Subject: Paramotor trike for our small wings

Hello,

We sell fabric wings of 1.2 to 1.5 m span to model flyers, who keep asking for something to fly under them. Please design a radio-controlled paramotor trike: a three-wheeled electric cart with a guarded propeller that runs along smooth ground until the wing lifts it. We expect to sell 150 a year at a middle price.

Each wing has two risers ending in sewn loops, which should hang 80 to 110 mm apart and go on and off without tools. It also has two brake lines. Each must be pulled by at least 80 mm, singly to turn and together to flare, against up to 4 N. On the ground the cart must steer at least 20 degrees each way. Buyers use ordinary four-channel transmitters.

It must carry the battery we already stock: 11.1 V, 1800 mAh, 52 mm long, 42 mm wide, 37 mm high, 150 g, with an XT60 plug. Flyers change it at the field without tools.

Ready to fly but without the wing, it should weigh no more than 750 g and fit our case, 310 x 240 x 280 mm high inside. Static thrust should be at least half its weight. A gust, or a landing on one wheel, can load it with four times its weight for a moment. Wings differ, so the flyer needs to change the hanging angle by at least 5 degrees each way.

Keep lines and legs away from the propeller, with at least 10 mm between its tips and anything around them. The guard must ride 30 mm or more above the ground. Flying is in dry weather only.

We are a small model-aircraft workshop. Two people assemble everything by hand, and we can't pay for tooling that needs thousands of parts to earn its cost.

Regards

## Design

## What the wing and the ground ask

At the 750 g limit, four times the weight is 4 x 0.75 x 9.81 = 29 N. I design for 30 N, shared as 15 N on each hook, or all on one wheel. Half the weight is 3.7 N of thrust. For the brake lines I take 5 N each, a little over the 4 N asked.

Throttle, two brakes and steering use all four channels.

## Main choices

| Question | Option | Result |
|---|---|---|
| Frame | Keel and mast, with a top arm fixed only at the mast | Loses: the hang point is 32.5 mm ahead of the mast, so 30 N puts about 1 N m into that one joint |
| | Closed ring of keel, mast, top frame, two front struts and nose housing | Chosen: the struts share the load |
| Propeller | 178 mm | Loses: with the same gaps the cart grows to about 234 mm wide and 274 mm high, leaving 6 mm in the case |
| | 152 mm | Chosen: enough thrust on paper |
| Brakes | Line drum on each servo | Loses: 80 mm in half a turn needs only a 26 mm radius, but a slack line can leave its groove |
| | Swinging arm on each servo | Chosen: the line is tied to the tip |
| Printed shapes | Injection moulding | Loses: tooling can't pay back at 150 a year |
| | Filament printing | Chosen |

The propeller sits behind the mast, away from the nose wheel and the battery. The wheelbase is 184 mm and the track 138 mm.

## Thrust inside a guard

An ideal 152 mm propeller needs T^1.5 / sqrt(2 x air density x disc area). That is 34 W for 3.7 N and 128 W for 9 N. A 300 W motor therefore has room for real losses, and I expect about 9 N. It draws 300 / 11.1 = 27 A, within the 40 A controller and the 60 A plug.

Five limbs of 3 mm sheet carry an outer hoop of 8 mm tube and an inner hoop of 4 mm tube. The hoop is 208 mm across. Its axis is 141 mm up, so its underside rides at 141 - 104 = 37 mm.

The limbs' tenons enter slots in two 2 mm plates, and five bolts clamp the stack. The spacers on these bolts are 6.8 mm long and the limbs' roots 7 mm, so the plates grip the limbs first. Thrust then passes through four standoffs, two into the top frame's rear end and two into the mast.

## Hanging from two risers

A 5 mm bar crosses two brackets and carries a snap hook at each end, 95 mm apart between centres. Each hook pulls 24 mm outside its bracket's centre: 15 x 24 = 360 N mm, or 29 MPa in the bar. This suits aluminium 6061-T6.

The rails thin to 5 mm under the brackets. Treated as a simple beam between mast and front bend, each 10 mm wide rail sees about 7 MPa there, even without help from its bracket.

The brackets have three holes at 9.5 mm pitch. With the centre of mass an estimated 77 mm below the bar, one hole changes the angle by atan(9.5 / 77) = 7 degrees. The battery can also move 20 mm forward. This shifts the centre of mass by 20 x 150 / 650 = 4.6 mm, or just under 3.5 degrees.

## Pulling the brake lines

The line hole is 72 mm from the servo's axis and swings from 42 degrees above level to 48 below, a drop of 102 mm. At 5 N the servo gives 0.36 N m of its rated 0.8. The upper end of travel stops 6 mm short of the bar's spacer, with the bar in its front hole.

## Steering and landing

The kingpin leans back 15 degrees and the axle sits 5 mm ahead of it. The trail is (29 sin 15 - 5) / cos 15 = 2.6 mm. The servo lies in the nose housing with its horn underneath. A 17 mm horn swinging 38 degrees turns a 23.5 mm ear on the fork by asin(17 sin 38 / 23.5) = 26 degrees.

With 30 N on the nose wheel, the housing's 16 x 11 mm neck sees about 3 MPa. With 30 N on a rear wheel, the leg's hip sees about 8 MPa at its outer screw, even if its brace carries nothing.

## Battery and cooling

The battery stands on a non-slip mat above the keel. A hook-and-loop wrap holds it, and joining the XT60 plug switches the cart on. The controller lies inside the keel on 3.5 mm ribs. Air enters through a front mouth and two scoops, and leaves through four floor vents and a rear duct.

The controller limits the motor's current, but it can't stop a short in the leads that feed it. A 40 A fuse therefore sits in the cart's positive lead, about 20 mm from the plug, taped to the nose. Full throttle, with the 7.4 V regulator giving its full 5 A, takes (27 + 7.4 x 5 / 11.1) / 40 = 76% of its rating, and a short draws several times as much as the rating. Whether the fuse bears that 76% inside its heat-shrink sleeve isn't shown; its derating for heat must be worked out before release. Nothing would break a short ahead of the fuse, so woven harness tape sleeves the pack's two leads and the piece between plug and fuse.

## Materials and processes

| Pieces | Material | Process, and what it asks |
|---|---|---|
| Keel, battery bed, mast, top frame, housing, cap, fork, legs, hang brackets | PETG | Printed; a flat face for the bed, layers along the main load where possible, play in pockets |
| Guard plate, motor plate, brake arms | Phenolic laminate | Routed; one thickness, corners a cutter can reach |
| Guard limbs | Polycarbonate | Routed; filleted tenons |
| Hoops and splice | Nylon 6 tube | Formed, each to one radius |
| Struts | Aluminium 6061-T6 tube | Sawn and anodised |
| Hang bar | Aluminium 6061-T6 | Sawn, ends turned and tapped, anodised |
| Hook spacers, standoffs, plate spacers | Aluminium 6061-T6 | Turned and anodised |
| Kingpin bush | Brass C360 | Turned in one chucking |
| Pushrod | Stainless spring steel 301 | Bent wire |
| Battery wrap | Hook-and-loop cloth | Laser-cut strip |

I buy the wheels, motor, propeller, three steel-geared micro servos with horns, controller, fuse, harness tape, receiver, snap hooks, rod clamp, O-ring, inserts and screws.

## Order of assembly

1. Build up the mast with its servos and receiver, the nose with fork and steering (its servo already centred), and the guard with motor and hoops.
2. Screw the legs to the keel, tie in the controller, add the nose, wind harness tape round the piece between plug and fuse, tape the fuse to the nose, then close the keel with the battery bed.
3. Glue in the struts and top frame, then screw on the mast from behind.
4. Fit the wheels, brackets, bar, spacers and hooks, then the guard.
5. Wind harness tape round the pack's leads, strap in the battery and join the plug to centre the brake servos. Fit the brake arms, part the plug again, and fit the propeller last.

## Check against the brief

| Target | Verdict |
|---|---|
| Risers 80 to 110 mm apart, no tools | Met: 95 mm, snap hooks |
| Brake stroke 80 mm, singly or together | Met: 102 mm |
| Line pull 4 N | Met: 0.36 N m at 5 N, servo rated 0.8 |
| Steering 20 degrees | Met: 26 degrees |
| Four channels | Met |
| Stock battery, changed without tools | Met: wrap and plug |
| 750 g | To be tested; about 650 g expected |
| Case 310 x 240 x 280 mm | Met: 275 x 208 x 248 mm |
| Thrust half the weight | To be tested; about 9 N expected against 3.2 N at 650 g |
| Four times the weight on hooks or one wheel | To be tested; the sections worked out above are lightly stressed, but printed joints, inserts and the keel's bulkhead need proof |
| Hanging angle 5 degrees each way | To be tested; 7 degrees estimated |
| Lines and legs kept away from the propeller | Not met: hoops and limbs surround the tips, but the guard has no mesh, so lines and legs can get in |
| Tip gap 10 mm | Met: about 13 mm to the limbs |
| Guard 30 mm off the ground | Met: 37 mm |
| Middle price | Not costed; parts, printing time and labour must be priced before release |

Weak spots, of which the open guard must be put right before release (the model still lacks its mesh), and the fuse's rating and the pack's unfused leads also stay open:

- The fuse feeds radio and brakes as well as the motor, so all of them stop if it opens. It is meant to open only on a short, which would stop the radio anyway. A short ahead of it, in the pack's own leads, is kept off by their sleeves alone, so every spare pack needs them too. The client must still be asked to sleeve each pack it sells.
- Nothing is sealed, and the wheels have no brakes.
- The guard is open behind the propeller and between its limbs, so hands must stay away there. Mesh must close it in front, round the rim and behind, keeping fingers and slack lines off the blades; it will cost some weight, length and thrust, so these and the tip gap must be checked again.
- The plug pair hangs on its leads.
- The brackets' set screws reach the bar only in the middle hole. In the others, spacers and end screws still hold it endwise.
- A 0.4 mm bridge in the keel separates the rear duct from the wrap's slot. It carries no load; if it tears, the two openings join.

design.py (build123d, millimetres) builds the pieces and their assembly, and ends with product, the parts list, where each made piece names the folder of its shop programs. Its other words: bodies: what moves as one, the first standing still; joins: how the copies of a body hold; joints: a tree, each at 0 in the pose drawn; holds_by: the pair that keeps a setting, or hand, or load; flexible: thin and springy; loops: pins that close a linkage; rolls: how it runs on the floor; cables: drawn only; order: each copy with the way it comes from, and how far; show: about six seconds of the product at work; slack: loose by nature, but captive; along: threaded on before the wire is fixed; in_place: wound, tied or threaded where it sits; yearly: how many are made in a year; spec: the ratings, loads, sizes and flows of such a product. Part 1 of 2:

FILE: design.py
"""Radio-controlled paramotor trike: printed frame, guarded pusher propeller, two brake arms, steered nose wheel. It drives toward +x."""
from math import cos, radians, sin, tan

from build123d import *


# Fasteners
M2_CLEAR, M3_CLEAR, M4_CLEAR, WASHER_T, JAM_NUT_T = 2.4, 3.4, 4.3, 0.8, 2
INSERT_D, INSERT_DEPTH, PILOT_D, PILOT_DEPTH = 4, 7, 1.9, 8  # for heat-set M3 inserts and 2.2 tapping screws
PLAY, CUT_PLAY = 0.4, 0.3  # in printed pockets and endwise on pivots; in routed slots and eyes
CORD_D, CORD_FITTED = 1.5, 1.2  # the cap's O-ring is squeezed by a fifth

# Keel, bed and battery
KEEL_Z, KEEL_L, KEEL_W, KEEL_H = 53, 100, 42, 21
WALL, FRONT_T = 2.4, 6.4  # the nose's and the braces' screws grip the same thickness
BULKHEAD_T, BULKHEAD_H, TAIL_W = 11, 53, 28
MOUTH_W, SCOOP_L, SCOOP_W, DUCT_W, DUCT_H = 18, 32, 7.2, 12, 14  # cooling air enters in front and leaves toward the propeller
VENTS, VENT_X, VENT_PITCH, VENT_L, VENT_W, RIB_H = 4, 38, 8, 36, 4, 3.5  # two ribs hold the speed controller clear of the vents
BED_T, TONGUE_W, TONGUE_L, LIP_W, LIP_H = 3, 11, 5, 24, 4
TRIM, MAT_T = 20, 1  # the battery can be strapped this far forward on its non-slip mat, which lowers the nose 3.5 degrees
BATTERY_L, BATTERY_H, BATTERY_R = 52, 37, 6
WRAP_T, LAP_Z, LAP_L = 1.5, 6, 24  # the wrap closes on the left side

# Mast, top frame and struts
FRAME_W, RAIL_W, TOP_Z, TOP_T, ARCH_H = 54, 10, 171, 9, 4
WINDOW_X, WINDOW_L, CROSSBAR_W = 11, 61, 10
MAST_Z, MAST_T, BLOCK_T, LUG_T, LUG_H = 97, 10, 20.4, 6, 9
SPINE_W, NOTCH_W, NOTCH_H = 16, 7, 4.5  # between the servos, and under their leads
BEND_X, BEND_R, PRONG_L, SLOPE = 91, 16, 22, 55
STRUT_D, STRUT_L, STRUT_Y = 5, 75, 22.5
STRUT_WALL, SOCKET_D, SOCKET_L = 1, 5.3, 10

# Nose, measured along its raked floor
NOSE_Z, RAKE, NOSE_W, NOSE_RAIL = 52, 15, 47, 11
NOSE_FLOOR, NOSE_WALL, CORNER_W, CORNER_H, NECK_W = 5, 4, 13, 14.4, 16
BEAM_X, BEAM_T, POST_X, POST_W, POST_T, POST_TOP = 38, 8, 41, 9.5, 9, 20
KINGPIN_X, HEAD_D, HEAD_H, CAP_D, CAP_H = 63, 24, 13, 19, 3
KINGPIN_L, CAP_SEAT, NUT_SEAT, NUT_SLOT = 8, 15, 5, 1.8
LEAD_IN_L, LEAD_IN_ANGLE, LEAD_IN_R, CAP_SHOULDER = 1.6, 20, 0.4, 2
PLUG_X, PLUG_Y, PLUG_Z, PLUG_LEAN, PLUG_TURN = 126.5, -30, 81, 9, -45  # the pair hangs outboard on its leads, and each half is taken in one hand
PLUG_W, PLUG_T, PLUG_L, PIN_PITCH, CUP_D, CUP_L = 16, 8, 16, 7.2, 4, 4  # XT60
FUSE_X, FUSE_Y, FUSE_TURN, FUSE_L, FUSE_W = 7, -17, -60, 12, 4  # lies on the nose's right corner block, in line with its lead

# Suspension
HANG_X, HANG_RISE, HANG_HOLES, HANG_PITCH = 42.5, 4.4, 3, 9.5
BRACKET_L, BRACKET_TOP, BRACKET_H, BRACKET_T, BRACKET_SCREWS = 41, 26, 10, 7, 33
BAR_D, BAR_L, BAR_HOLE = 5, 97, 5.1  # the hooks swing 2 mm outboard of the brake arms
BAR_THREAD, BAR_DRILL, BRACKET_SEAT, SET_SCREW_L = 9, 11, 2.5, 3
SPACER_D, SPACER_END, HOOK_PLAY = 7.6, 7, 0.3
HOOK_T, HOOK_RISE, HOOK_R, HOOK_LEAN, GATE_ROOT = 2, 16, 4.75, {-1: 20, 1: 6}, (1.4, 7)

# Guard and drive; depths count rearward from the guard plate
AXIS_Z, PLATE_T, GUARD_PLATE_D, MOTOR_PLATE_D, BOLT_R = 141, 2, 84, 54, 21
GUARD_BORE, MOTOR_BORE, MOTOR_PCD = 22, 8, 16
PHASE_D, TIE_R, TIE_SPAN = 2.4, 37.5, 10  # a tie holds the motor's leads clear of the propeller
STANDOFFS = [(side * y, z) for y, z in ((22.5, TOP_Z - TOP_T / 2), (13, 108.5)) for side in (-1, 1)]
STANDOFF_L, STANDOFF_D, STANDOFF_WAIST, STANDOFF_RIM, STANDOFF_TAPER = 12, 6.5, 4.9, 2, 2
STANDOFF_BORE = 3.2
LIMBS, LIMB_T, LIMB_ROOT, ROOT_R, EYE_R = 5, 3, 7, 12, 6.5
PLATE_SPACER_D, PLATE_SPACER_L = 5, LIMB_ROOT - 0.2  # the plates grip the limbs before they meet the spacers
SWEEP_R, FRONT_KNEE, REAR_KNEE, LIMB_BENDS = 52, (93.5, 11.5), (83, 17), (70, 30)
TENON_R, TENON_L, TENON_FILLET = 18.5, 5, 1.25  # deep between the plates, where a limb is bent least
HOOP_R, HOOP_D, HOOP_DEPTH = 100, 8, 38.5
RING_R, RING_D, RING_DEPTH, SLEEVE_ARC = 88, 4, 17, 12
HOOP_WALL, RING_WALL, HOOP_ARC, SPLICE_D, SPLICE_ARC = 1, 0.75, 359.8, 5.8, 30  # the hoops are nylon hoses that close at the bottom
MOTOR_D, MOTOR_BASE, MOTOR_L, SHAFT_L, BLADES, PROP_HUB, PROP_PHASE = 28, 22, 19, 15, 3, 7, 44
BLADE = [(5, 6, 38), (20, 14, 30), (38, 15, 18), (58, 12, 12), (71, 7.5, 10), (76, 3, 9)]  # radius, chord, angle

# Micro servos and brake arms
SERVO_L, SERVO_W, SERVO_H, SERVO_OFFSET, SERVO_HOLES, SERVO_LUG = 22.8, 12.2, 18.5, 5.4, 28, 2.5
TOWER_TOP, SPLINE_TOP, SPLINE_L, HORN_TOP, HORN_T, OUTLET_DEPTH = 10, 14, 3.5, 15.5, 2, 15.5
ARM_X, ARM_Z, ARM_DISC, ARM_BORE, HORN_HOLES, HORN_TURN = 12.5, 121, 23, 4.5, 7.5, 52
ARM_OUTLINE = [(0, 5.5), (0, -10), (33, -17), (57, -10), (74, 2), (70, 7.5), (55, -1), (31.5, -7)]
ARM_TIP, ARM_EYE = (72, 6.5), 10.5
ARM_RAISED, ARM_UP, ARM_DOWN = {-1: -2, 1: 5}, 37, 53  # the tip drops 102 mm, from 6 mm short of a spacer in the front hole

# Undercarriage
WHEEL_D, TYRE_W, HUB_D, HUB_W, BOSS_D, BOSS_W = 58, 21, 28, 18, 10, 22
HUB_HOLES, HUB_HOLE_R, HUB_HOLE_D = 8, 8.8, 3.4
SEAT_D, SEAT_W, WHEEL_BORE = 24, 15, 4.1  # a stock wheel for a 4 mm axle
BUSH_D, BUSH_BORE, BUSH_HOLE = 5.9, 4.2, 6  # on the kingpin
AXLE_X, LEG_W, FOOT_Y, FOOT_T, KNEE_Z = 3, 12, 55, 8, 51
HIP_Y, HIP_T, HIP_H, SHIN_Y = 33, 13, 10, 31
SHOE = [(KEEL_W / 2, 39, 60, 20, 14), (30, 27, 55.5, 20, 14)]  # y, x, z, length, height
BRACE = [(30, 25.5, 55.5, 17, 11), (48, 4.5, 46, 13, 10)]
FORK_LEAD, FORK_T, FORK_R, CROWN_BACK, CROWN_H = 5, 4.5, 6.5, 7, 9
EAR_Y, EAR_R, EAR_T, ROD_D, ROD_OVER = 23.5, 3.5, 2, 1.5, 7
STEER_X, STEER_HORN, STEER_SWING = 16, 17, 38  # a third servo turns the fork 26 degrees each way
ROD_HOLE, ROD_SINK, ROD_BEND, ROD_STEP, ROD_TAIL = 1.6, 2.6, 3, 9, 6  # countersinks let the ear's close hole pass round the bends
CLAMP_D, CLAMP_L = 5, 6.5  # a screw clamp swivels in the horn, and sets the wheel straight
CLAMP_PIN, CLAMP_SCREW_L, CLIP_T = 2, 3, 0.4

# Frame screws and electronics
MAST_SCREW_Y, LEG_SCREWS_Y, BRACE_SCREW, NOSE_SCREW, BED_SCREW_Y = 6, (5.5, 15.5), (37.5, 59), (15, 8), 16
CONTROLLER_X, CONTROLLER_L, CONTROLLER_W, CONTROLLER_H = 54, 50, 25, 10
RECEIVER_Z, RECEIVER_L, RECEIVER_W, RECEIVER_T = 131, 20, 13, 8
CHANNELS, HEADER_PITCH, HEADER_PIN, SERVO_PLUG_L = 4, 2.54, (0.32, 6), 14

SIDES = (-1, 1)  # right, left
ON_BASE, FROM_TOP = (Align.CENTER, Align.CENTER, Align.MIN), (Align.CENTER, Align.CENTER, Align.MAX)
FROM_CORNER = (Align.MIN, Align.CENTER, Align.MIN)
AXLE_Z, NOSE_X, BED_X, BED_Z = WHEEL_D / 2, MAST_T + KEEL_L, MAST_T + BULKHEAD_T, KEEL_Z + KEEL_H
MAST_H, HANG_Z = TOP_Z - TOP_T - MAST_Z, TOP_Z + HANG_RISE
BED_L = NOSE_X - (BED_Z - NOSE_Z) * tan(radians(RAKE)) - BED_X  # the keel's front leans back, square to the nose
SPACER_L = (BAR_L - FRAME_W) / 2 - HOOK_T - HOOK_PLAY
HUB_ROOM, KINGPIN_BUSH_L = BOSS_W + PLAY, KINGPIN_L + PLAY
FORK_GAP = HUB_ROOM + 2 * WASHER_T
FORK_DROP = (NOSE_Z + (KINGPIN_X + FORK_LEAD) * sin(radians(RAKE)) - AXLE_Z) / cos(radians(RAKE))
ROD_Z = NOSE_FLOOR + SERVO_LUG - HORN_TOP - CLAMP_L / 2
EAR_Z = ROD_Z - ROD_STEP / 2
ROD_RUN = Vector(KINGPIN_X - STEER_X, STEER_HORN - EAR_Y)
ROD_PATH = [(-ROD_OVER, 0), (ROD_RUN.length, 0), (ROD_RUN.length, -ROD_STEP), (ROD_RUN.length + ROD_TAIL, -ROD_STEP)]
WRAP_Y, WRAP_TOP = (KEEL_W + WRAP_T) / 2, BED_T + MAT_T + BATTERY_H + WRAP_T / 2 - 0.2  # drawn tight over the battery
LAP_Y = WRAP_Y + WRAP_T + 0.05
WRAP_PATH = [(WRAP_Y, LAP_Z + LAP_L), (WRAP_Y, -WRAP_T / 2), (-WRAP_Y, -WRAP_T / 2), (-WRAP_Y, WRAP_TOP), (LAP_Y, WRAP_TOP), (LAP_Y, LAP_Z)]
WRAP_RADII = [WRAP_T, WRAP_T, BATTERY_R, BATTERY_R]


def facing(origin, way, across=(0, 0, 1)):
    """A place whose z axis points the given way."""
    return Plane(origin, x_dir=across, z_dir=way).location


def from_behind(x, y, z):
    return facing((x, y, z), (-1, 0, 0))


def outboard(side, x, y, z):
    return facing((x, side * y, z), (0, side, 0))


def lift(height):
    return Pos(0, 0, height)


# Where the pieces sit
FLIP = Rot(180, 0, 0)
KEEL_AT, BED_AT, MAST_AT, TOP_AT = Pos(MAST_T, 0, KEEL_Z), Pos(BED_X, 0, BED_Z), lift(MAST_Z), lift(TOP_Z)
NOSE_AT = Pos(NOSE_X, 0, NOSE_Z) * Rot(0, -RAKE, 0)
FORK_AT = NOSE_AT * Pos(KINGPIN_X, 0, 0)
SLOPE_AT = Pos(BEND_X, 0, TOP_Z - TOP_T / 2) * Rot(0, 90 + SLOPE, 0)
STRUTS_AT = [SLOPE_AT * Pos(0, side * STRUT_Y, PRONG_L - SOCKET_L) for side in SIDES]
BRACKETS_AT = [Pos(HANG_X, side * (FRAME_W - BRACKET_T) / 2, TOP_Z) for side in SIDES]
BAR_ENDS = [outboard(side, HANG_X, BAR_L / 2, HANG_Z) for side in SIDES]
HOOKS_AT = [Pos(HANG_X, side * (BAR_L - HOOK_T) / 2, HANG_Z) * Rot(90, 0, -HOOK_LEAN[side]) for side in SIDES]
GUARD_AT = from_behind(-STANDOFF_L - PLATE_T, 0, AXIS_Z)
LIMBS_AT = [GUARD_AT * spoke * Rot(90, 0, 0) * lift(-LIMB_T / 2) for spoke in PolarLocations(0, LIMBS)]
BOLTS = PolarLocations(BOLT_R, LIMBS, 180 / LIMBS).locations
MOTOR_HOLES = PolarLocations(MOTOR_PCD / 2, 4, 45).locations
MOTOR_AT = GUARD_AT * lift(LIMB_ROOT + PLATE_T)
SERVOS_AT = [outboard(side, ARM_X, FRAME_W / 2, ARM_Z) for side in SIDES] + [NOSE_AT * Pos(STEER_X, 0, NOSE_FLOOR + SERVO_LUG) * FLIP]
LUGS = [Pos(SERVO_OFFSET + end * SERVO_HOLES / 2, 0, 0) for end in SIDES]
OUTLET = Pos(SERVO_OFFSET - SERVO_L / 2, 0, -OUTLET_DEPTH)  # a servo's lead leaves the end by its shaft
HORNS_AT = [servo * Rot(0, 0, side * (90 - HORN_TURN - ARM_RAISED[side])) for side, servo in zip(SIDES, SERVOS_AT)]
HORN_SCREWS = [horn * hole for horn in HORNS_AT for hole in PolarLocations(HORN_HOLES, 2)]
ARMS_AT = [Pos(ARM_X, side * (FRAME_W / 2 + HORN_TOP + PLATE_T / 2) + PLATE_T / 2, ARM_Z) * Rot(90, 0, ARM_RAISED[side]) for side in SIDES]
ROD_AT = NOSE_AT * facing((STEER_X, -STEER_HORN, ROD_Z), (0, 0, 1), ROD_RUN)
CLAMP_AT = ROD_AT * lift(CLAMP_L / 2)
FEET_AT = [outboard(side, AXLE_X, FOOT_Y, AXLE_Z) for side in SIDES]
WHEELS_AT = [foot * lift(WASHER_T + JAM_NUT_T + HUB_ROOM / 2) for foot in FEET_AT] + [FORK_AT * outboard(-1, FORK_LEAD, 0, -FORK_DROP)]
PLUG_AT = Pos(PLUG_X, PLUG_Y, PLUG_Z) * Rot(0, 0, PLUG_TURN) * Rot(0, PLUG_LEAN, 0)
PINS_AT = [PLUG_AT * Pos(side * PIN_PITCH / 2, 0, 0) for side in SIDES]  # minus, plus
FUSE_AT = NOSE_AT * Pos(FUSE_X, FUSE_Y, CORNER_H) * Rot(0, 0, FUSE_TURN)
MAT_AT = BED_AT * Pos(PLAY / 2, 0, BED_T)
BATTERY_AT, CONTROLLER_AT = MAT_AT * lift(MAT_T), Pos(CONTROLLER_X, 0, KEEL_Z + WALL + RIB_H)
RECEIVER_AT = outboard(1, ARM_X - (SERVO_W + RECEIVER_T) / 2, RECEIVER_L - FRAME_W / 2, RECEIVER_Z)  # its pins point inboard
SERVO_PLUGS_AT = [RECEIVER_AT * row for row in GridLocations(HEADER_PITCH, 0, CHANNELS, 1)]

# Mouths of the inserts and pilot holes, each facing its screw's head
MAST_SEATS = [from_behind(MAST_T, side * MAST_SCREW_Y, (MAST_Z + KEEL_Z + BULKHEAD_H) / 2) for side in SIDES]
LEG_SEATS = [from_behind(MAST_T, side * y, MAST_Z - HIP_H / 2) for side in SIDES for y in LEG_SCREWS_Y]
LUG_SEATS = [from_behind(MAST_T, side * (FRAME_W - RAIL_W) / 2, TOP_Z - TOP_T - LUG_H / 2) for side in SIDES]
STANDOFF_SEATS = [from_behind(0, y, z) for y, z in STANDOFFS]
BRACE_SEATS = [outboard(side, BRACE_SCREW[0], KEEL_W / 2, BRACE_SCREW[1]) for side in SIDES]
NOSE_SEATS = [NOSE_AT * from_behind(0, side * NOSE_SCREW[0], NOSE_SCREW[1]) for side in SIDES]
BED_SEATS = [Pos(BED_X + BED_L - FRONT_T / 2, side * BED_SCREW_Y, BED_Z) for side in SIDES]
BRACKET_SEATS = [bracket * Pos(end * BRACKET_SCREWS / 2, 0, 0) for bracket in BRACKETS_AT for end in SIDES]


def within(piece_at, places):
    """Places in the product, as the piece that sits at piece_at has them."""
    return Locations(*[piece_at.inverse() * place for place in places])


def tube(diameter, bore, length):
    with BuildPart() as part:
        Cylinder(diameter / 2, length, align=ON_BASE)
        Hole(bore / 2)
    return part.part


def curved_tube(radius, diameter, wall, arc):
    with BuildPart() as part:
        with BuildSketch(Plane.XZ), Locations((radius, 0)):
            Circle(diameter / 2)
            Circle(diameter / 2 - wall, mode=Mode.SUBTRACT)
        revolve(revolution_arc=arc)
    return part.part


# ---------------------------------------------------------------- frame
def make_keel():
    with BuildPart() as keel:
        with Locations((BULKHEAD_T, 0, 0)):
            Box(KEEL_L - BULKHEAD_T, KEEL_W, KEEL_H, align=FROM_CORNER)
        split(bisect_by=Plane(KEEL_AT.inverse() * NOSE_SEATS[0]))
        with Locations((BULKHEAD_T + WALL, 0, WALL)):
            Box(BED_L - WALL - FRONT_T, KEEL_W - 2 * WALL, KEEL_H, align=FROM_CORNER, mode=Mode.SUBTRACT)
        with Locations((BULKHEAD_T, 0, KEEL_H - WRAP_T - 0.3)):  # the wrap passes under the bed
            Box(BATTERY_L + 2 * PLAY, KEEL_W, KEEL_H, align=FROM_CORNER, mode=Mode.SUBTRACT)
        with BuildSketch(Plane.YZ):
            Polygon((0, 0), (TAIL_W / 2, 0), (TAIL_W / 2, KEEL_H + BED_T), (KEEL_W / 2, MAST_Z - HIP_H - KEEL_Z), (KEEL_W / 2, BULKHEAD_H), (0, BULKHEAD_H), align=None)
            mirror(about=Plane.YZ)
        extrude(amount=BULKHEAD_T)
        with Locations((0, 0, KEEL_H)):  # mortise for the bed's tongue
            Box(BULKHEAD_T, TONGUE_W + PLAY, BED_T + PLAY, align=FROM_CORNER, mode=Mode.SUBTRACT)
        with Locations((0, 0, 2 * WALL)):  # way for leads and cooling air
            Box(2 * BULKHEAD_T, DUCT_W, DUCT_H, align=FROM_CORNER, mode=Mode.SUBTRACT)
        with Locations((BULKHEAD_T + BED_L - FRONT_T, 0, 2 * WALL)):
            Box(2 * FRONT_T, MOUTH_W, KEEL_H, align=FROM_CORNER, mode=Mode.SUBTRACT)
        with within(KEEL_AT, [seat * lift(FRONT_T) for seat in NOSE_SEATS]):  # air scoops, through which the nose's screws are driven from below
            Box(2 * FRONT_T, SCOOP_W, SCOOP_L, align=ON_BASE, mode=Mode.SUBTRACT)
        with Locations(outboard(-1, BULKHEAD_T / 2, TAIL_W / 2, DUCT_H)):  # the servo leads and their plugs pass here
            Box(8.8, 5, TAIL_W, mode=Mode.SUBTRACT)
        with BuildSketch(), Locations((VENT_X, 0)), GridLocations(0, VENT_PITCH, 1, VENTS):  # vents under the speed controller
            SlotOverall(VENT_L, VENT_W)
        extrude(amount=WALL, mode=Mode.SUBTRACT)
        with within(KEEL_AT, [CONTROLLER_AT]), GridLocations(0, 2 * VENT_PITCH, 1, 2):  # ribs
            Box(CONTROLLER_L, WALL, RIB_H, align=FROM_TOP)
        with within(KEEL_AT, BRACE_SEATS):  # bosses for the braces' screws
            Box(10, 10, INSERT_DEPTH, align=FROM_TOP)
            Hole(INSERT_D / 2, INSERT_DEPTH)
        with within(KEEL_AT, BED_SEATS):
            Hole(PILOT_D / 2, PILOT_DEPTH)
        with within(KEEL_AT, MAST_SEATS + LEG_SEATS):
            Hole(INSERT_D / 2, INSERT_DEPTH + 2)
        with within(KEEL_AT, NOSE_SEATS):
            Hole(M3_CLEAR / 2, FRONT_T)
    return keel.part


def make_battery_bed():
    with BuildPart() as bed:
        Box(BED_L, KEEL_W, BED_T, align=FROM_CORNER)
        chamfer(bed.edges().filter_by(Axis.X).group_by(Axis.Z)[0], 1)
        with Locations((-TONGUE_L, 0, 0)):
            Box(TONGUE_L, TONGUE_W, BED_T, align=FROM_CORNER)
        with Locations((BATTERY_L + TRIM + PLAY, 0, BED_T)):  # the lip ends the battery's travel
            Box(WALL, LIP_W, LIP_H, align=FROM_CORNER)
        with within(BED_AT, BED_SEATS):
            Hole(M2_CLEAR / 2)
    return bed.part


def make_battery_wrap():
    with BuildPart() as wrap:
        with BuildSketch(Plane.YZ):
            with BuildLine():
                FilletPolyline(WRAP_PATH, radius=[r + WRAP_T / 2 for r in WRAP_RADII])
            trace(line_width=WRAP_T)
        extrude(amount=BATTERY_L, dir=(1, 0, 0))
    return wrap.part

def make_mast():
    foot = KEEL_Z + BULKHEAD_H + PLAY - MAST_Z
    sill, back = ARM_Z + SERVO_OFFSET - (SERVO_L + PLAY) / 2 - MAST_Z, ARM_X - SERVO_W / 2
    with BuildPart() as mast:
        Box(MAST_T, FRAME_W, MAST_H, align=FROM_CORNER)
        with Locations(lift(foot)):  # servo block, between the keel's bulkhead and the top frame's lugs
            Box(BLOCK_T, FRAME_W, MAST_H - LUG_H - PLAY - foot, align=FROM_CORNER)
        with Locations((0, 0, MAST_H - LUG_H)):
            Box(MAST_T, FRAME_W - 2 * RAIL_W, LUG_H, align=FROM_CORNER, mode=Mode.SUBTRACT)
        with within(MAST_AT, [servo * Pos(SERVO_OFFSET, 0, 0) for servo in SERVOS_AT[:2]]):  # bays for micro servos, 23 x 12, holes 28 apart
            Box(SERVO_L + PLAY, 2 * BLOCK_T, FRAME_W - SPINE_W, mode=Mode.SUBTRACT)
        with Locations(lift(sill)):  # well for the receiver's plugs and their leads
            Box(back + PLAY, SPINE_W, SERVO_L + PLAY, align=FROM_CORNER, mode=Mode.SUBTRACT)
        with BuildSketch(*[Plane.XZ.offset(side * (SPINE_W + NOTCH_W) / 2) for side in SIDES]):  # a servo slides in from the front, and its lead rises behind it
            Polygon((back - 3.5, sill), (back + 4, sill - NOTCH_H), (BLOCK_T, sill - NOTCH_H), (BLOCK_T, sill), align=None)
        extrude(amount=NOTCH_W / 2, both=True, mode=Mode.SUBTRACT)
        with within(MAST_AT, [servo * lug for servo in SERVOS_AT[:2] for lug in LUGS]):
            Hole(PILOT_D / 2, PILOT_DEPTH)
        with within(MAST_AT, STANDOFF_SEATS[2:]):
            Hole(INSERT_D / 2, INSERT_DEPTH)
        with within(MAST_AT, MAST_SEATS + LUG_SEATS):
            Hole(M3_CLEAR / 2, MAST_T)
    return mast.part


def make_top_frame():
    prong = (TOP_AT.inverse() * SLOPE_AT * lift(PRONG_L)).position
    with BuildPart() as top:
        with BuildSketch(Plane.XZ):
            with BuildLine():
                FilletPolyline((0, -TOP_T / 2), (BEND_X, -TOP_T / 2), (prong.X, prong.Z), radius=BEND_R)
            trace(line_width=TOP_T)
            with Locations((HANG_X, -TOP_T)):  # the rails arch under the brackets
                RectangleRounded(BRACKET_TOP, 2 * ARCH_H, 2, mode=Mode.SUBTRACT)
        extrude(amount=FRAME_W / 2, both=True)
        chamfer(top.faces().filter_by(Axis.Y).edges(), 0.6)
        with Locations((WINDOW_X, 0, 0), (WINDOW_X + WINDOW_L + CROSSBAR_W, 0, 0)):
            Box(WINDOW_L, FRAME_W - 2 * RAIL_W, 4 * PRONG_L, align=(Align.MIN, Align.CENTER, Align.CENTER), mode=Mode.SUBTRACT)
        with within(TOP_AT, LUG_SEATS):
            Box(LUG_H, RAIL_W, LUG_T, align=FROM_TOP)
        with within(TOP_AT, LUG_SEATS + STANDOFF_SEATS[:2]):
            Hole(INSERT_D / 2, INSERT_DEPTH)
        with within(TOP_AT, BRACKET_SEATS):
            Hole(PILOT_D / 2, TOP_T)
        with within(TOP_AT, [strut * lift(SOCKET_L) for strut in STRUTS_AT]):
            Hole(SOCKET_D / 2, SOCKET_L)
    return top.part


def make_strut():
    return tube(STRUT_D, STRUT_D - 2 * STRUT_WALL, STRUT_L)


def make_nose_housing():
    mouths = [strut * lift(STRUT_L - SOCKET_L) for strut in STRUTS_AT]
    top, knee = [(NOSE_AT.inverse() * mouths[0] * lift(down)).position for down in (0, POST_TOP)]
    with BuildPart() as nose:
        with BuildSketch(Plane.XZ.offset(STRUT_Y), Plane.XZ.offset(-STRUT_Y)):  # two posts take the struts
            with BuildLine():
                FilletPolyline((top.X, top.Z), (knee.X, knee.Z), (POST_X, -2), radius=BEND_R)
            trace(line_width=POST_W)
        extrude(amount=POST_T / 2, both=True)
        chamfer(nose.faces().filter_by(Axis.Y).edges(), 0.6)
        split(bisect_by=Plane.XY)
        Box(BEAM_X, NOSE_W, NOSE_FLOOR, align=FROM_CORNER)
        with GridLocations(0, NOSE_W - NOSE_WALL, 1, 2):  # side rails
            Box(POST_X, NOSE_WALL, NOSE_RAIL, align=FROM_CORNER)
        with GridLocations(0, NOSE_W - CORNER_W, 1, 2):  # blocks for the keel's screws
            Box(CORNER_W, CORNER_W, CORNER_H, align=FROM_CORNER)
        with Locations((BEAM_X, 0, 0)):
            Box(BEAM_T, 2 * STRUT_Y, HEAD_H, align=FROM_CORNER)
            Box(KINGPIN_X - BEAM_X, NECK_W, NOSE_RAIL, align=FROM_CORNER)
        with Locations((KINGPIN_X, 0, 0)):
            Cylinder(HEAD_D / 2, HEAD_H, align=ON_BASE)
        with Locations((KINGPIN_X, 0, HEAD_H)):
            CounterBoreHole(BUSH_HOLE / 2, CAP_SEAT / 2, HEAD_H - KINGPIN_L)
            mouth = CAP_SEAT / 2 + LEAD_IN_L * tan(radians(LEAD_IN_ANGLE))
            Cone(CAP_SEAT / 2, mouth, LEAD_IN_L, align=FROM_TOP, mode=Mode.SUBTRACT)  # lead-in for the cap's O-ring, ISO 3601-2
        fillet(nose.edges(Select.LAST).filter_by(GeomType.CIRCLE), LEAD_IN_R)
        with Locations((STEER_X + SERVO_OFFSET, 0, 0)):  # bay for a micro servo
            Box(SERVO_L + PLAY, SERVO_W + PLAY, NOSE_FLOOR, align=ON_BASE, mode=Mode.SUBTRACT)
            Box(SERVO_HOLES + 5.2, 4.3, NUT_SLOT, align=ON_BASE, mode=Mode.SUBTRACT)  # holds the flats of two M2 nuts
            with GridLocations(SERVO_HOLES, 0, 2, 1):
                Hole(M2_CLEAR / 2, NOSE_FLOOR)
        with within(NOSE_AT, NOSE_SEATS):
            Hole(INSERT_D / 2, INSERT_DEPTH)
        with within(NOSE_AT, mouths):
            Hole(SOCKET_D / 2, SOCKET_L + PLAY)
        with Locations(*[outboard(side, POST_X, FRAME_W / 2, NOSE_FLOOR) for side in SIDES]):  # a small hole in each post's foot
            Hole(1, 3)
    return nose.part


def make_nose_cap():
    with BuildPart() as cap:
        Cylinder(CAP_D / 2, CAP_H, align=ON_BASE)
        chamfer(cap.edges().sort_by(Axis.Z)[-1], 0.6)
        with BuildSketch():  # an O-ring grips this spigot, so that the cap comes off the kingpin
            Circle(CAP_SEAT / 2 - CORD_FITTED)
        extrude(amount=-(HEAD_H - KINGPIN_L - PLAY))
        chamfer(cap.edges().sort_by(Axis.Z)[0], 0.4)
        Cylinder((CAP_SEAT - PLAY) / 2, CAP_SHOULDER, align=FROM_TOP)  # this shoulder pushes the ring past the lead-in
        with Locations((0, 0, CAP_H - 1.6)):  # room for the kingpin's head
            Cylinder(4.9, 2 * CAP_H, align=FROM_TOP, mode=Mode.SUBTRACT)
    return cap.part


# ---------------------------------------------------------------- undercarriage
def make_left_leg():
    knee, axle, back = KNEE_Z - MAST_Z, AXLE_Z - MAST_Z, Plane.YZ.offset(MAST_T - HIP_T)
    toe = axle - LEG_W / 2
    with BuildPart() as leg:
        with BuildSketch(back):
            Polygon((PLAY / 2, 0), (PLAY / 2, -HIP_H), (HIP_Y, -HIP_H), (HIP_Y, -3), (HIP_Y - 3, 0), align=None)
        extrude(amount=HIP_T)
        with BuildSketch(back):
            Polygon((SHIN_Y, -HIP_H), (SHIN_Y - LEG_W, -HIP_H), (FOOT_Y - FOOT_T, knee - 2), (FOOT_Y - FOOT_T, toe), (FOOT_Y, toe), (FOOT_Y, knee), align=None)
        extrude(amount=LEG_W)
        chamfer(leg.edges().filter_by(Axis.Y).group_by(Axis.Z)[0], 3)
        for ends in (SHOE, BRACE):
            for y, x, z, length, height in ends:
                with BuildSketch(Plane.XZ.offset(-y)), Locations((x, z - MAST_Z)):
                    Rectangle(length, height)
            loft()
        with Locations(outboard(1, AXLE_X, FOOT_Y, axle)):
            Hole(M4_CLEAR / 2)
        with within(MAST_AT, LEG_SEATS[2:]):
            Hole(M3_CLEAR / 2)
        with within(MAST_AT, [BRACE_SEATS[1] * lift(FRONT_T + 2)]):  # the brace's screw is driven from outside
            CounterBoreHole(M3_CLEAR / 2, 3.2, 2)
    return leg.part


def make_right_leg():
    return mirror(make_left_leg(), Plane.XZ)


def make_fork():
    front, half = FORK_LEAD + FORK_R, FORK_GAP / 2 + FORK_T
    with BuildPart() as fork:
        with BuildSketch(Plane.XZ):
            Polygon((front, -CROWN_H / 2 - WASHER_T), (CROWN_BACK, -WASHER_T), (-CROWN_BACK, -WASHER_T), (-CROWN_BACK, -CROWN_H),
                    (FORK_LEAD - FORK_R, -FORK_DROP), (front, -FORK_DROP), align=None)
            with Locations((FORK_LEAD, -FORK_DROP)):
                Circle(FORK_R)
                Circle(M4_CLEAR / 2, mode=Mode.SUBTRACT)
        extrude(amount=half, both=True)
        fillet(fork.edges().filter_by(Axis.X).group_by(Axis.Z)[-1], 3.5)
        with BuildSketch(Plane.YZ), Locations((0, -CROWN_H - FORK_DROP)):
            RectangleRounded(FORK_GAP, 2 * FORK_DROP, 3)
        extrude(amount=front, both=True, mode=Mode.SUBTRACT)
        with BuildSketch(Plane.XY.offset(EAR_Z)):  # steering ear
            Polygon((front, -half), (-EAR_R, -half), (-EAR_R, -EAR_Y), (2.5, -EAR_Y - 2.4), align=None)
            with Locations((0, -EAR_Y)):
                Circle(EAR_R)
        extrude(amount=EAR_T / 2, both=True)
        with Locations((0, -EAR_Y, EAR_Z)):
            Hole(ROD_HOLE / 2, EAR_T)
        chamfer(fork.edges().filter_by(GeomType.CIRCLE).group_by(SortBy.RADIUS)[0], (ROD_SINK - ROD_HOLE) / 2)
        Hole(M4_CLEAR / 2, CROWN_H)
        with BuildSketch(Plane.XY.offset(-NUT_SEAT)):  # pocket for an M4 nut
            RegularPolygon(7.3 / 2, 6, major_radius=False)
        extrude(amount=-CROWN_H, mode=Mode.SUBTRACT)
    return fork.part


def make_kingpin_bush():
    return tube(BUSH_D, BUSH_BORE, KINGPIN_BUSH_L)


def make_pushrod():
    with BuildPart() as rod:
        with BuildLine(Plane.XZ) as path:  # straight through the clamp, with a Z-bend in the fork's ear
            FilletPolyline(ROD_PATH, radius=ROD_BEND)
        with BuildSketch(Plane(path.line @ 0, z_dir=path.line % 0)):
            Circle(ROD_D / 2)
        sweep()
    return rod.part


# ---------------------------------------------------------------- suspension and brakes
def make_hang_bracket():
    with BuildPart() as bracket:
        with BuildSketch(Plane.XZ) as side:
            Polygon((0, 0), (BRACKET_L / 2, 0), (BRACKET_L / 2, 1.5), (BRACKET_TOP / 2, BRACKET_H), (0, BRACKET_H), align=None)
            mirror(about=Plane.YZ)
            fillet(side.vertices().group_by(Axis.Y)[-1], 3)
            with Locations((0, HANG_RISE)), GridLocations(HANG_PITCH, 0, HANG_HOLES, 1):  # the choice of hole sets the hanging angle
                Circle(BAR_HOLE / 2, mode=Mode.SUBTRACT)
        extrude(amount=BRACKET_T / 2, both=True)
        with Locations(lift(BRACKET_H)):
            Hole(3 / 2, BRACKET_H - HANG_RISE)  # M2 insert for the set screw
            with GridLocations(BRACKET_SCREWS, 0, 2, 1):
                CounterBoreHole(M2_CLEAR / 2, 2.3, BRACKET_H - BRACKET_SEAT)
    return bracket.part


def make_hang_bar():
    with BuildPart() as bar:
        Cylinder(BAR_D / 2, BAR_L)
        chamfer(bar.edges().filter_by(GeomType.CIRCLE), 0.3)
        with Locations(lift(BAR_L / 2), lift(-BAR_L / 2)):  # M3 at both ends
            Hole(3 / 2, BAR_THREAD)
            Hole(2.5 / 2, BAR_DRILL)
    return bar.part


def make_hook_spacer():
    with BuildPart() as spacer:
        with BuildSketch(Plane.XZ):
            with BuildLine():
                barrel = ThreePointArc((SPACER_END / 2, 0), (SPACER_D / 2, SPACER_L / 2), (SPACER_END / 2, SPACER_L))
                Polyline(barrel @ 1, (BAR_HOLE / 2, SPACER_L), (BAR_HOLE / 2, 0), barrel @ 0)
            make_face()
        revolve()
    return spacer.part


def make_brake_arm():
    with BuildPart() as arm:
        with BuildSketch() as flat:
            Polygon(*ARM_OUTLINE, align=None)
            Circle(ARM_DISC / 2)
            with Locations(ARM_TIP):
                Circle(ARM_EYE / 2)
            fillet(flat.vertices().filter_by_position(Axis.X, 0, ARM_TIP[0] + ARM_EYE / 4), 2)
            Circle(ARM_BORE / 2, mode=Mode.SUBTRACT)
            with Locations(ARM_TIP, *PolarLocations(HORN_HOLES, 2, HORN_TURN)):  # the brake line's hole and the horn's screws
                Circle(M2_CLEAR / 2, mode=Mode.SUBTRACT)
        extrude(amount=PLATE_T)
    return arm.part


# ---------------------------------------------------------------- guard
def make_standoff():
    rim, waist, neck = STANDOFF_D / 2, STANDOFF_WAIST / 2, STANDOFF_RIM + STANDOFF_TAPER
    with BuildPart() as standoff:
        with BuildSketch(Plane.XZ):
            Polygon((0, 0), (rim, 0), (rim, STANDOFF_RIM), (waist, neck), (waist, STANDOFF_L / 2), (0, STANDOFF_L / 2), align=None)
        revolve()
        mirror(about=Plane.XY.offset(STANDOFF_L / 2))
        Hole(STANDOFF_BORE / 2)
    return standoff.part


def slotted_disc(diameter, centre_hole, holes):
    with BuildPart() as disc:
        with BuildSketch():
            Circle(diameter / 2)
            Circle(centre_hole / 2, mode=Mode.SUBTRACT)
            with PolarLocations(TENON_R, LIMBS):  # the round ends clear the tenons' fillets
                SlotCenterToCenter(TENON_L + TENON_FILLET, LIMB_T + CUT_PLAY, mode=Mode.SUBTRACT)
            with Locations(*BOLTS, *holes):
                Circle(M3_CLEAR / 2, mode=Mode.SUBTRACT)
        extrude(amount=PLATE_T)
    return disc.part


def make_guard_plate():
    return slotted_disc(GUARD_PLATE_D, GUARD_BORE, [(z - AXIS_Z, y) for y, z in STANDOFFS] + [(-TIE_R, side * TIE_SPAN / 2) for side in SIDES])


def make_motor_plate():
    return slotted_disc(MOTOR_PLATE_D, MOTOR_BORE, MOTOR_HOLES)  # drone motor face 16 x 16: four M3 on a 16 mm circle


def make_plate_spacer():
    return tube(PLATE_SPACER_D, STANDOFF_BORE, PLATE_SPACER_L)


def make_guard_limb():
    with BuildPart() as limb:
        with BuildSketch() as flat:
            with BuildLine():
                front = FilletPolyline((ROOT_R, 0), (SWEEP_R, 0), FRONT_KNEE, (HOOP_R + 5, HOOP_DEPTH), radius=LIMB_BENDS)
                rear = FilletPolyline((ROOT_R, LIMB_ROOT), (SWEEP_R, LIMB_ROOT), REAR_KNEE, (HOOP_R - 4, HOOP_DEPTH), radius=LIMB_BENDS)
                Line(front @ 0, rear @ 0)
                Line(front @ 1, rear @ 1)
            make_face()
            with Locations((HOOP_R, HOOP_DEPTH)):
                Circle(EYE_R)
            fillet(flat.vertices().filter_by_position(Axis.Y, HOOP_DEPTH - EYE_R, HOOP_DEPTH - 1), 3)
            with Locations((TENON_R, LIMB_ROOT / 2)):  # a tenon for each plate
                Rectangle(TENON_L, LIMB_ROOT + 2 * (PLATE_T - 0.2))
            fillet(flat.vertices().filter_by_position(Axis.X, ROOT_R + 1, TENON_R + TENON_L).filter_by_position(Axis.Y, -1, LIMB_ROOT + 1), TENON_FILLET)
            for centre, diameter in (((HOOP_R, HOOP_DEPTH), HOOP_D), ((RING_R, RING_DEPTH), RING_D)):
                with Locations(centre):
                    Circle((diameter + CUT_PLAY) / 2, mode=Mode.SUBTRACT)
        extrude(amount=LIMB_T)
    return limb.part


def make_outer_hoop():
    return curved_tube(HOOP_R, HOOP_D, HOOP_WALL, HOOP_ARC)


def make_inner_hoop():
    return curved_tube(RING_R, RING_D, RING_WALL, HOOP_ARC)


def make_hoop_splice():
    return curved_tube(HOOP_R, SPLICE_D, RING_WALL, SPLICE_ARC)  # a 6 mm hose, sanded to slide into the outer hoop's ends


# ---------------------------------------------------------------- bought units
def make_hoop_sleeve():
    return curved_tube(RING_R, RING_D + 1.2, 0.6, SLEEVE_ARC)


def make_hub():
    with BuildPart() as hub:
        Cylinder(HUB_D / 2, HUB_W)
        Cylinder(HUB_D / 2, SEAT_W, mode=Mode.SUBTRACT)
        Cylinder(SEAT_D / 2, SEAT_W)
        with Locations(lift(HUB_W / 2), lift(-HUB_W / 2)):  # dished faces
            Hole(SEAT_D / 2, 0.5)
        Cylinder(BOSS_D / 2, BOSS_W)
        Hole(WHEEL_BORE / 2)
        with PolarLocations(HUB_HOLE_R, HUB_HOLES):
            Hole(HUB_HOLE_D / 2)
    return hub.part


def make_tyre():
    with BuildPart() as tyre:
        Torus((WHEEL_D - TYRE_W) / 2, TYRE_W / 2)
        Hole(SEAT_D / 2)
        with Locations(lift(SEAT_W), lift(-SEAT_W)):
            Hole(HUB_D / 2, SEAT_W / 2)
    return tyre.part


def make_motor_stator():
    with BuildPart() as stator:
        Cylinder(MOTOR_BASE / 2, 4.6, align=ON_BASE)
        chamfer(stator.edges().sort_by(Axis.Z)[0], 0.8)
        with Locations(MOTOR_HOLES):
            Hole(3 / 2)
        Cylinder(5, 6, align=ON_BASE)
        with Locations(lift(6)):
            Cylinder(11.5, 9, align=ON_BASE)
        Hole(4.1 / 2)
    return stator.part


def make_motor_bell():
    with BuildPart() as bell:
        with Locations(lift(5)):
            Cylinder(MOTOR_D / 2, MOTOR_L - 5, align=ON_BASE)
            chamfer(bell.edges().sort_by(Axis.Z)[-1], 2)
            Hole(12, 11)
        with PolarLocations(9, 6):
            Hole(2.2)
        with Locations(lift(MOTOR_L)):
            Cylinder(5 / 2, SHAFT_L, align=ON_BASE)
            Cylinder(4 / 2, MOTOR_L - 0.5, align=FROM_TOP)
    return bell.part


def make_propeller():
    with BuildPart() as blade:
        for radius, chord, angle in BLADE:
            with BuildSketch(Plane.YZ.offset(radius)):
                Ellipse(chord / 2, 1.1 - radius / 100, rotation=-angle)
        loft()
    with BuildPart() as propeller:
        Cylinder(7, PROP_HUB)
        with Locations(lift(0.6)), PolarLocations(0, BLADES):
            add(blade.part)
        Hole(5.1 / 2)
    return propeller.part

def make_servo_case():
    with BuildPart() as case:
        with Locations((SERVO_OFFSET, 0, -SERVO_H)):
            Box(SERVO_L, SERVO_W, SERVO_H + 5.5, align=ON_BASE)
        fillet(case.edges().filter_by(Axis.Z), 1)
        with Locations((SERVO_OFFSET, 0, 0)):
            Box(SERVO_HOLES + 4.4, SERVO_W, SERVO_LUG, align=ON_BASE)
            Cylinder(3.2, TOWER_TOP, align=ON_BASE)
        Cylinder(5.8, TOWER_TOP, align=ON_BASE)
        with Locations(OUTLET):  # the lead's grommet
            Box(3, 4.5, 2.5)
        with Locations(lift(TOWER_TOP)):
            Hole(4.9 / 2, 4)
        with Locations(LUGS):
            Hole(M2_CLEAR / 2)
    return case.part


def spline():
    """The micro servo's output: 20 teeth, 4.8 across."""
    with BuildSketch() as teeth:
        Polygon(*[Vector(2.1 if k % 2 else 2.4, 0).rotate(Axis.Z, 9 * k) for k in range(40)], align=None)
    return teeth.sketch


def make_servo_shaft():
    with BuildPart() as shaft:
        with Locations(lift(6)):
            Cylinder(4.8 / 2, 4.5, align=ON_BASE)
        extrude(lift(SPLINE_TOP) * spline(), -SPLINE_L)
        with Locations(lift(SPLINE_TOP)):
            Hole(2 / 2, 6)
    return shaft.part


def servo_horn(outline, holes, diameter):
    with BuildPart() as horn:
        with BuildSketch(Plane.XY.offset(HORN_TOP)):
            add(outline)
            with Locations(*holes):
                Circle(diameter / 2, mode=Mode.SUBTRACT)
        extrude(amount=-HORN_T)
        with Locations(lift(HORN_TOP - 5)):
            Cylinder(3.6, 5, align=ON_BASE)
        extrude(lift(SPLINE_TOP) * spline(), -SPLINE_L, mode=Mode.SUBTRACT)
        Hole(M2_CLEAR / 2)
    return horn.part


def make_round_horn():
    return servo_horn(Circle(10.5), PolarLocations(HORN_HOLES, 2), M2_CLEAR)


def make_steering_horn():
    return servo_horn(SlotCenterPoint((0, STEER_HORN / 2), (0, 0), 5), [(0, STEER_HORN)], CLAMP_PIN + 0.05)


def make_rod_clamp():
    with BuildPart() as clamp:
        Cylinder(CLAMP_PIN / 2, HORN_T + 1.5, align=ON_BASE)
        with Locations(lift(HORN_T + 0.1)):  # groove for the E-clip
            Cylinder(CLAMP_PIN, CLIP_T + 0.05, align=ON_BASE, mode=Mode.SUBTRACT)
            Cylinder(1.5 / 2, CLIP_T + 0.05, align=ON_BASE)
        Cylinder(CLAMP_D / 2, CLAMP_L, align=FROM_TOP)
        with Locations(lift(-CLAMP_L)):
            Hole(3 / 2, CLAMP_L / 2)
        with Locations(from_behind(0, 0, -CLAMP_L / 2)):
            Hole(ROD_HOLE / 2)
    return clamp.part


def make_snap_hook():
    with BuildPart() as hook:
        with BuildSketch():
            with BuildLine():
                bow = CenterArc((0, HOOK_RISE), HOOK_R, -25, 228)
                Line(bow @ 1, bow @ 1 + (bow % 1) * 9)
            trace(line_width=1.5)
            Rectangle(4, GATE_ROOT[1], align=(Align.CENTER, Align.MIN))
            Circle(4)
            Circle(BAR_HOLE / 2 + 0.05, mode=Mode.SUBTRACT)
            with Locations(GATE_ROOT):
                Circle(0.75, mode=Mode.SUBTRACT)
        extrude(amount=HOOK_T / 2, both=True)
    return hook.part


def make_hook_gate():
    with BuildPart() as gate:
        with BuildSketch():
            Circle(0.7)
            Rectangle(0.8, 8.5, rotation=-14.5, align=(Align.CENTER, Align.MIN))
        extrude(amount=HOOK_T / 2, both=True)
    return gate.part


def make_battery():
    with BuildPart() as battery:
        Box(BATTERY_L, KEEL_W, BATTERY_H, align=FROM_CORNER)
        fillet(battery.edges().filter_by(Axis.X), BATTERY_R)
    return battery.part


def make_battery_mat():
    with BuildPart() as mat:
        Box(BATTERY_L + TRIM, KEEL_W - 2 * BATTERY_R, MAT_T, align=FROM_CORNER)
    return mat.part


def make_power_plug():
    with BuildPart() as plug:  # XT60, male
        Box(PLUG_W, PLUG_T, PLUG_L, align=ON_BASE)
        chamfer(plug.edges().filter_by(Axis.Z).group_by(Axis.X)[0], 1.5)
        with Locations(lift(PLUG_L)):
            Box(PLUG_W - 2.6, PLUG_T - 2, PLUG_L, mode=Mode.SUBTRACT)
        with GridLocations(PIN_PITCH, 0, 2, 1):  # solder cups
            Cylinder(CUP_D / 2, CUP_L, align=FROM_TOP)
    return plug.part


def make_battery_plug():
    with BuildPart() as plug:  # XT60, female, with its sheath
        Box(PLUG_W - 1, PLUG_T - 0.6, PLUG_L / 2, align=ON_BASE)
        chamfer(plug.edges().group_by(Axis.Z)[-1], 1.5)
        Box(PLUG_W - 2.6, PLUG_T - 2, PLUG_L / 2, align=FROM_TOP)
    return plug.part


def make_fuse():
    with BuildPart() as fuse:  # in its heat-shrink sleeve
        Box(FUSE_L, FUSE_W, FUSE_W, align=ON_BASE)
        fillet(fuse.edges().filter_by(Axis.X), 0.8)
    return fuse.part


def make_speed_controller():
    with BuildPart() as controller:
        Box(CONTROLLER_L, CONTROLLER_W, CONTROLLER_H, align=ON_BASE)
        fillet(controller.edges().filter_by(Axis.X), 2)
    return controller.part


def cable_tie(width, height):
    with BuildPart() as tie:
        with BuildSketch(Plane.YZ), Locations((0, height / 2)):
            RectangleRounded(width + 2, height + 2, 1.5)
            RectangleRounded(width, height, 0.5, mode=Mode.SUBTRACT)
        extrude(amount=2.5 / 2, both=True)
        Box(4.5, 4.5, 3.5, align=FROM_TOP)
    return tie.part


def make_receiver():
    with BuildPart() as receiver:
        Box(RECEIVER_W, RECEIVER_T, RECEIVER_L, align=FROM_TOP)
        fillet(receiver.edges().filter_by(Axis.Y), 1)
        with GridLocations(HEADER_PITCH, HEADER_PITCH, CHANNELS, 3):
            Cylinder(*HEADER_PIN, align=ON_BASE)
    return receiver.part


def make_servo_plug():
    with BuildPart() as plug:  # three poles at 2.54
        Box(2.5, 7.9, SERVO_PLUG_L, align=ON_BASE)
        with GridLocations(0, HEADER_PITCH, 1, 3):
            Hole(*HEADER_PIN)
    return plug.part


# ---------------------------------------------------------------- standard parts
def button_screw(d, length):
    with BuildPart() as screw:  # ISO 7380
        with BuildSketch(Plane.XZ):
            with BuildLine():
                shank = Polyline((0.4 * d, 0.55 * d), (0, 0.55 * d), (0, -length), (d / 2, -length), (d / 2, 0), (0.95 * d, 0), (0.95 * d, 0.08 * d))
                RadiusArc(shank @ 0, shank @ 1, d)
            make_face()
        revolve()
        with BuildSketch(Plane.XY.offset(0.2 * d)):
            RegularPolygon({3: 2, 4: 2.5}[d] / 2, 6, major_radius=False)
        extrude(amount=d, mode=Mode.SUBTRACT)
    return screw.part


def make_axle():
    with BuildPart() as screw:  # ISO 4762 M4x40, plain for 20 mm under its head
        Cylinder(7 / 2, 4, align=ON_BASE)
        chamfer(screw.edges().sort_by(Axis.Z)[-1], 0.4)
        Cylinder(4 / 2, 40, align=FROM_TOP)
        with BuildSketch(Plane.XY.offset(4)):
            RegularPolygon(3 / 2, 6, major_radius=False)
        extrude(amount=-2.2, mode=Mode.SUBTRACT)
    return screw.part


def pan_screw(d, length):
    head, height = {2: (4, 1.6), 2.2: (4.2, 1.8), 3: (5.6, 2.4)}[d]
    with BuildPart() as screw:  # ISO 7045, and tapping screws
        Cylinder(head / 2, height, align=ON_BASE)
        fillet(screw.edges().sort_by(Axis.Z)[-1], height / 2)
        Cylinder(d / 2, length, align=FROM_TOP)
        with Locations(lift(height), lift(height) * Rot(0, 0, 90)):
            Box(d, d / 4, height, mode=Mode.SUBTRACT)
    return screw.part


def set_screw(d, length):
    with BuildPart() as screw:  # ISO 4026
        Cylinder(d / 2, length, align=FROM_TOP)
        with BuildSketch():
            RegularPolygon({2: 0.9, 3: 1.5}[d] / 2, 6, major_radius=False)
        extrude(amount=-1.2, mode=Mode.SUBTRACT)
    return screw.part


def make_clamp_clip():
    with BuildPart() as clip:  # DIN 6799 1.5
        add(tube(4, 1.5, CLIP_T))
        Box(2, 1.28, CLIP_T, align=FROM_CORNER, mode=Mode.SUBTRACT)
    return clip.part


def heat_insert(d, length):
    with BuildPart() as insert:
        Cylinder((d + 1) / 2, length, align=FROM_TOP)
        Hole(d / 2)
    return insert.part


def nut(d, thin=False):
    flats, height, overall = (7, JAM_NUT_T, JAM_NUT_T) if thin else {2: (4, 1.6, 1.6), 3: (5.5, 2.4, 4), 4: (7, 3.2, 5), 5: (8, 4.7, 6.2)}[d]
    with BuildPart() as part:  # M2 and the thin M4 plain, the others with a nylon insert
        with BuildSketch():
            RegularPolygon(flats / 2, 6, major_radius=False)
        extrude(amount=height)
        Cylinder(0.47 * flats, overall, align=ON_BASE)
        Hole(d / 2)
    return part.part


if __name__ == "__main__":
    limb, hub, tyre, arm, bracket, standoff = make_guard_limb(), make_hub(), make_tyre(), make_brake_arm(), make_hang_bracket(), make_standoff()
    case, shaft, horn, hook, gate = make_servo_case(), make_servo_shaft(), make_round_horn(), make_snap_hook(), make_hook_gate()
    insert, washer = heat_insert(3, 5.7), tube(9, 4.3, WASHER_T)
    joint_at = GUARD_AT * Rot(0, 0, 180)
    assembly = Compound(children=[
        KEEL_AT * make_keel(),  # Keel-1
        BED_AT * make_battery_bed(),  # Battery bed-1
        BED_AT * Pos(PLAY / 2, 0, 0) * make_battery_wrap(),  # Battery wrap-1
        MAST_AT * make_mast(),  # Mast-1
        TOP_AT * make_top_frame(),  # Top frame-1
        *[at * make_strut() for at in STRUTS_AT],  # Strut
        NOSE_AT * make_nose_housing(),  # Nose housing-1
        FORK_AT * lift(HEAD_H) * make_nose_cap(),  # Nose cap-1
        MAST_AT * make_right_leg(),  # Right leg-1
        MAST_AT * make_left_leg(),  # Left leg-1
        FORK_AT * make_fork(),  # Fork-1
        FORK_AT * make_kingpin_bush(),  # Kingpin bush-1
        ROD_AT * make_pushrod(),  # Pushrod-1
        *[at * hub for at in WHEELS_AT],  # Hub
        *[at * tyre for at in WHEELS_AT],  # Tyre
        *[at * bracket for at in BRACKETS_AT],  # Hang bracket
        outboard(1, HANG_X, 0, HANG_Z) * make_hang_bar(),  # Hang bar-1
        *[outboard(side, HANG_X, FRAME_W / 2, HANG_Z) * make_hook_spacer() for side in SIDES],  # Hook spacer
        *[at * arm for at in ARMS_AT],  # Brake arm
        *[at * standoff for at in STANDOFF_SEATS],  # Standoff
        GUARD_AT * lift(-PLATE_T) * make_guard_plate(),  # Guard plate-1
        GUARD_AT * lift(LIMB_ROOT) * make_motor_plate(),  # Motor plate-1
        *[GUARD_AT * at * make_plate_spacer() for at in BOLTS],  # Plate spacer
        *[LIMBS_AT[k] * limb for k in (0, 2, 3)],  # Guard limb
        *[LIMBS_AT[k] * limb for k in (1, 4)],  # Side limb
        joint_at * lift(HOOP_DEPTH) * make_outer_hoop(),  # Outer hoop-1
        joint_at * lift(RING_DEPTH) * make_inner_hoop(),  # Inner hoop-1
        joint_at * lift(HOOP_DEPTH) * Rot(0, 0, -SPLICE_ARC / 2) * make_hoop_splice(),  # Hoop splice-1
        joint_at * lift(RING_DEPTH) * Rot(0, 0, -SLEEVE_ARC / 2) * make_hoop_sleeve(),  # Hoop sleeve-1
        MOTOR_AT * make_motor_stator(),  # Motor stator-1
        MOTOR_AT * make_motor_bell(),  # Motor bell-1
        MOTOR_AT * lift(MOTOR_L + PROP_HUB / 2) * Rot(0, 0, PROP_PHASE) * make_propeller(),  # Propeller-1
        *[at * case for at in SERVOS_AT],  # Servo case
        *[at * shaft for at in HORNS_AT + SERVOS_AT[2:]],  # Servo shaft
        *[at * horn for at in HORNS_AT],  # Round horn
        SERVOS_AT[2] * make_steering_horn(),  # Steering horn-1
        CLAMP_AT * make_rod_clamp(),  # Rod clamp-1
        CLAMP_AT * lift(HORN_T + 0.1) * make_clamp_clip(),  # Clamp clip-1
        ROD_AT * FLIP * lift(ROD_D / 2 + CLAMP_SCREW_L) * set_screw(3, CLAMP_SCREW_L),  # Clamp screw-1
        *[at * hook for at in HOOKS_AT],  # Snap hook
        *[at * Pos(*GATE_ROOT) * gate for at in HOOKS_AT],  # Hook gate
        FORK_AT * lift(HEAD_H - CAP_SHOULDER - CORD_D / 2) * Torus((CAP_SEAT - CORD_FITTED) / 2, CORD_D / 2),  # Cap ring-1
        MAT_AT * make_battery_mat(),  # Battery mat-1
        BATTERY_AT * make_battery(),  # Battery-1
        PLUG_AT * make_power_plug(),  # Power plug-1
        PLUG_AT * lift(PLUG_L) * make_battery_plug(),  # Battery plug-1
        *[at * FLIP * tube(CUP_D + 0.8, CUP_D, CUP_L + 1) for at in PINS_AT],  # Plug sleeve
        FUSE_AT * make_fuse(),  # Fuse-1
        CONTROLLER_AT * make_speed_controller(),  # Speed controller-1
        CONTROLLER_AT * lift(-RIB_H - WALL) * cable_tie(CONTROLLER_W, WALL + RIB_H + CONTROLLER_H),  # Controller tie-1
        GUARD_AT * Pos(-TIE_R, 0, -PLATE_T) * cable_tie(TIE_SPAN - 2, PLATE_T + PHASE_D),  # Cable tie-1
        RECEIVER_AT * make_receiver(),  # Receiver-1
